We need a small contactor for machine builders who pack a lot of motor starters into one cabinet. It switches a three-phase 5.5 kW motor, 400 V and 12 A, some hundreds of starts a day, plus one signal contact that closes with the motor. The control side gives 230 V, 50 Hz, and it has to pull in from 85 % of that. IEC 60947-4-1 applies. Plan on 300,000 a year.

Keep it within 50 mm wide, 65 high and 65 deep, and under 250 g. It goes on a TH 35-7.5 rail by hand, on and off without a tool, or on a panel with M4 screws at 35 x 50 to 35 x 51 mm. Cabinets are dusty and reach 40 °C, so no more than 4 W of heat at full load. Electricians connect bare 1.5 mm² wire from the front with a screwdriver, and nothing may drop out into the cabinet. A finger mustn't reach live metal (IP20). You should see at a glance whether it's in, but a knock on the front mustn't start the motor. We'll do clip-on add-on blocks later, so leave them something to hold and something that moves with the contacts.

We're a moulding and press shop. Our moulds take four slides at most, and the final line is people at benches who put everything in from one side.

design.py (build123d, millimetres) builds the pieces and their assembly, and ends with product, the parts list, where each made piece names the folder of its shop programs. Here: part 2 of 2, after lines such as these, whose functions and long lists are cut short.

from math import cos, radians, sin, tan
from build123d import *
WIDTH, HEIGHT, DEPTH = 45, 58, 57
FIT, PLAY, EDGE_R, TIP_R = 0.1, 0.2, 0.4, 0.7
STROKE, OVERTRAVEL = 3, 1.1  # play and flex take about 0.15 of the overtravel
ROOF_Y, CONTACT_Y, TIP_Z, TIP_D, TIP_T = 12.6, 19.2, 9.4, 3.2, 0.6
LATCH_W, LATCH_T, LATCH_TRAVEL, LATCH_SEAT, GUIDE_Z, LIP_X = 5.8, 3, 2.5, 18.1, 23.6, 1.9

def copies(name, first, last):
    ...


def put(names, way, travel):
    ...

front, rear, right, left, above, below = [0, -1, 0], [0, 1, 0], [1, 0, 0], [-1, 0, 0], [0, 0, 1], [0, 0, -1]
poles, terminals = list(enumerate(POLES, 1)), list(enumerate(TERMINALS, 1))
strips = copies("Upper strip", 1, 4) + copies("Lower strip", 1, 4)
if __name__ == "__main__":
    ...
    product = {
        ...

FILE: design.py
        "order": [
            *[{"group": f"fixed contact {i}", "steps": [{"put": [strip]}, put([f"Contact tip-{i}"], right, 10)]}
              for i, strip in enumerate(strips, 1)],
            *[{"group": f"moving contact {i}", "steps": [
                {"put": [f"Bridge-{i}"]},
                put([f"Contact tip-{i + 8}", f"Contact tip-{i + 12}"], left, 5)]} for i, _ in poles],
            {"group": "carrier", "steps": [
                {"put": ["Carrier-1"]},
                *[{"put": [f"@moving contact {i}"], "path": [[TIP_T + FIT, 0, 0], [0, 0, -20]]} for i, _ in poles],
                put(copies("Contact spring", 1, 4), rear, 10)]},
            {"group": "housing", "steps": [
                {"put": ["Housing-1"]},
                put([*(f"@fixed contact {i}" for i, _ in poles), "Upper strip-5"], above, 22),
                put([*(f"@fixed contact {i + 4}" for i, _ in poles), "Lower strip-5"], below, 22)]},
            {"group": "core", "steps": [
                {"put": ["Core-1"]}, put(copies("Rivet", 1, 3), front, 15), put(copies("Shading ring", 1, 2), right, 5)]},
            {"group": "armature", "steps": [{"put": ["Armature-1"]}, put(copies("Rivet", 4, 7), front, 15)]},
            {"group": "magnet", "steps": [
                # The leads lie in the mould and the bobbin is moulded round them; they are not pushed in
                {"put": ["Bobbin-1"]}, put(copies("Coil lead", 1, 2), right, 10),
                {"put": ["Winding-1"], "in_place": "wound"},
                put(["@core"], left, 20), put(["Return spring-1"], right, 20), put(["@armature"], right, 25)]},
            # A clamp plate is staked on its screw, and is captive from then on
            *[{"group": f"terminal {i}", "steps": [{"put": [f"Terminal screw-{i}"]}, put([f"Clamp plate-{i}"], rear, 10)]}
              for i, _ in terminals],
            {"group": "latch", "steps": [{"put": ["Rail latch-1"]}, put(["Latch spring-1"], above, 10)]},
            {"put": ["Base-1"]},
            {"put": ["@latch"], "path": [[0, 0, -10], [0, 10, 0]]},
            put(copies("Cushion", 1, 2), front, 25),
            put(["@magnet"], front, 30),
            put(["Partition-1"], front, 20),
            put(["@carrier"], front, 25),
            put(["@housing"], front, 45),
            put([f"@terminal {i}" for i, _ in terminals], front, 25),
            put(["Cover-1"], front, 20),
            put(["Marker-1"], front, 5),
        ],
        "show": [
            *2 * [{"move": {"close": STROKE}, "seconds": 0.5}, {"move": {"close": STROKE}, "seconds": 1},
                  {"move": {"close": 0}, "seconds": 0.5}, {"move": {"close": 0}, "seconds": 0.5}],
            {"move": {"latch": LATCH_TRAVEL}, "seconds": 0.5}, {"move": {"latch": 0}, "seconds": 0.5},
        ],
        "stands": False,
        "mounted": ["Base-1"],
        "spec": {
            # Volts and amps are the poles'; the coil takes 230 V, and 1 kA holds behind an outside 16 A fuse
            "size": [WIDTH, DEPTH, HEIGHT], "grams": 195, "volts": 400, "amps": 12, "hz": 50, "ka": 1,
            "watts_lost": 3, "ip": 20, "mates": [["Base-1", "DIN foot"]],
            # The magnet closes the contactor; a finger on the indicator does so only as a test
            "work": [{"drive": "close", "by": "finger", "out": "close", "travel": STROKE}],
            # It is pushed down against the latch before it is swung out to the front
            "swap": {"pull": front, "grip": "Housing-1", "release": "latch", "live": False, "tools": False},
        },
    }
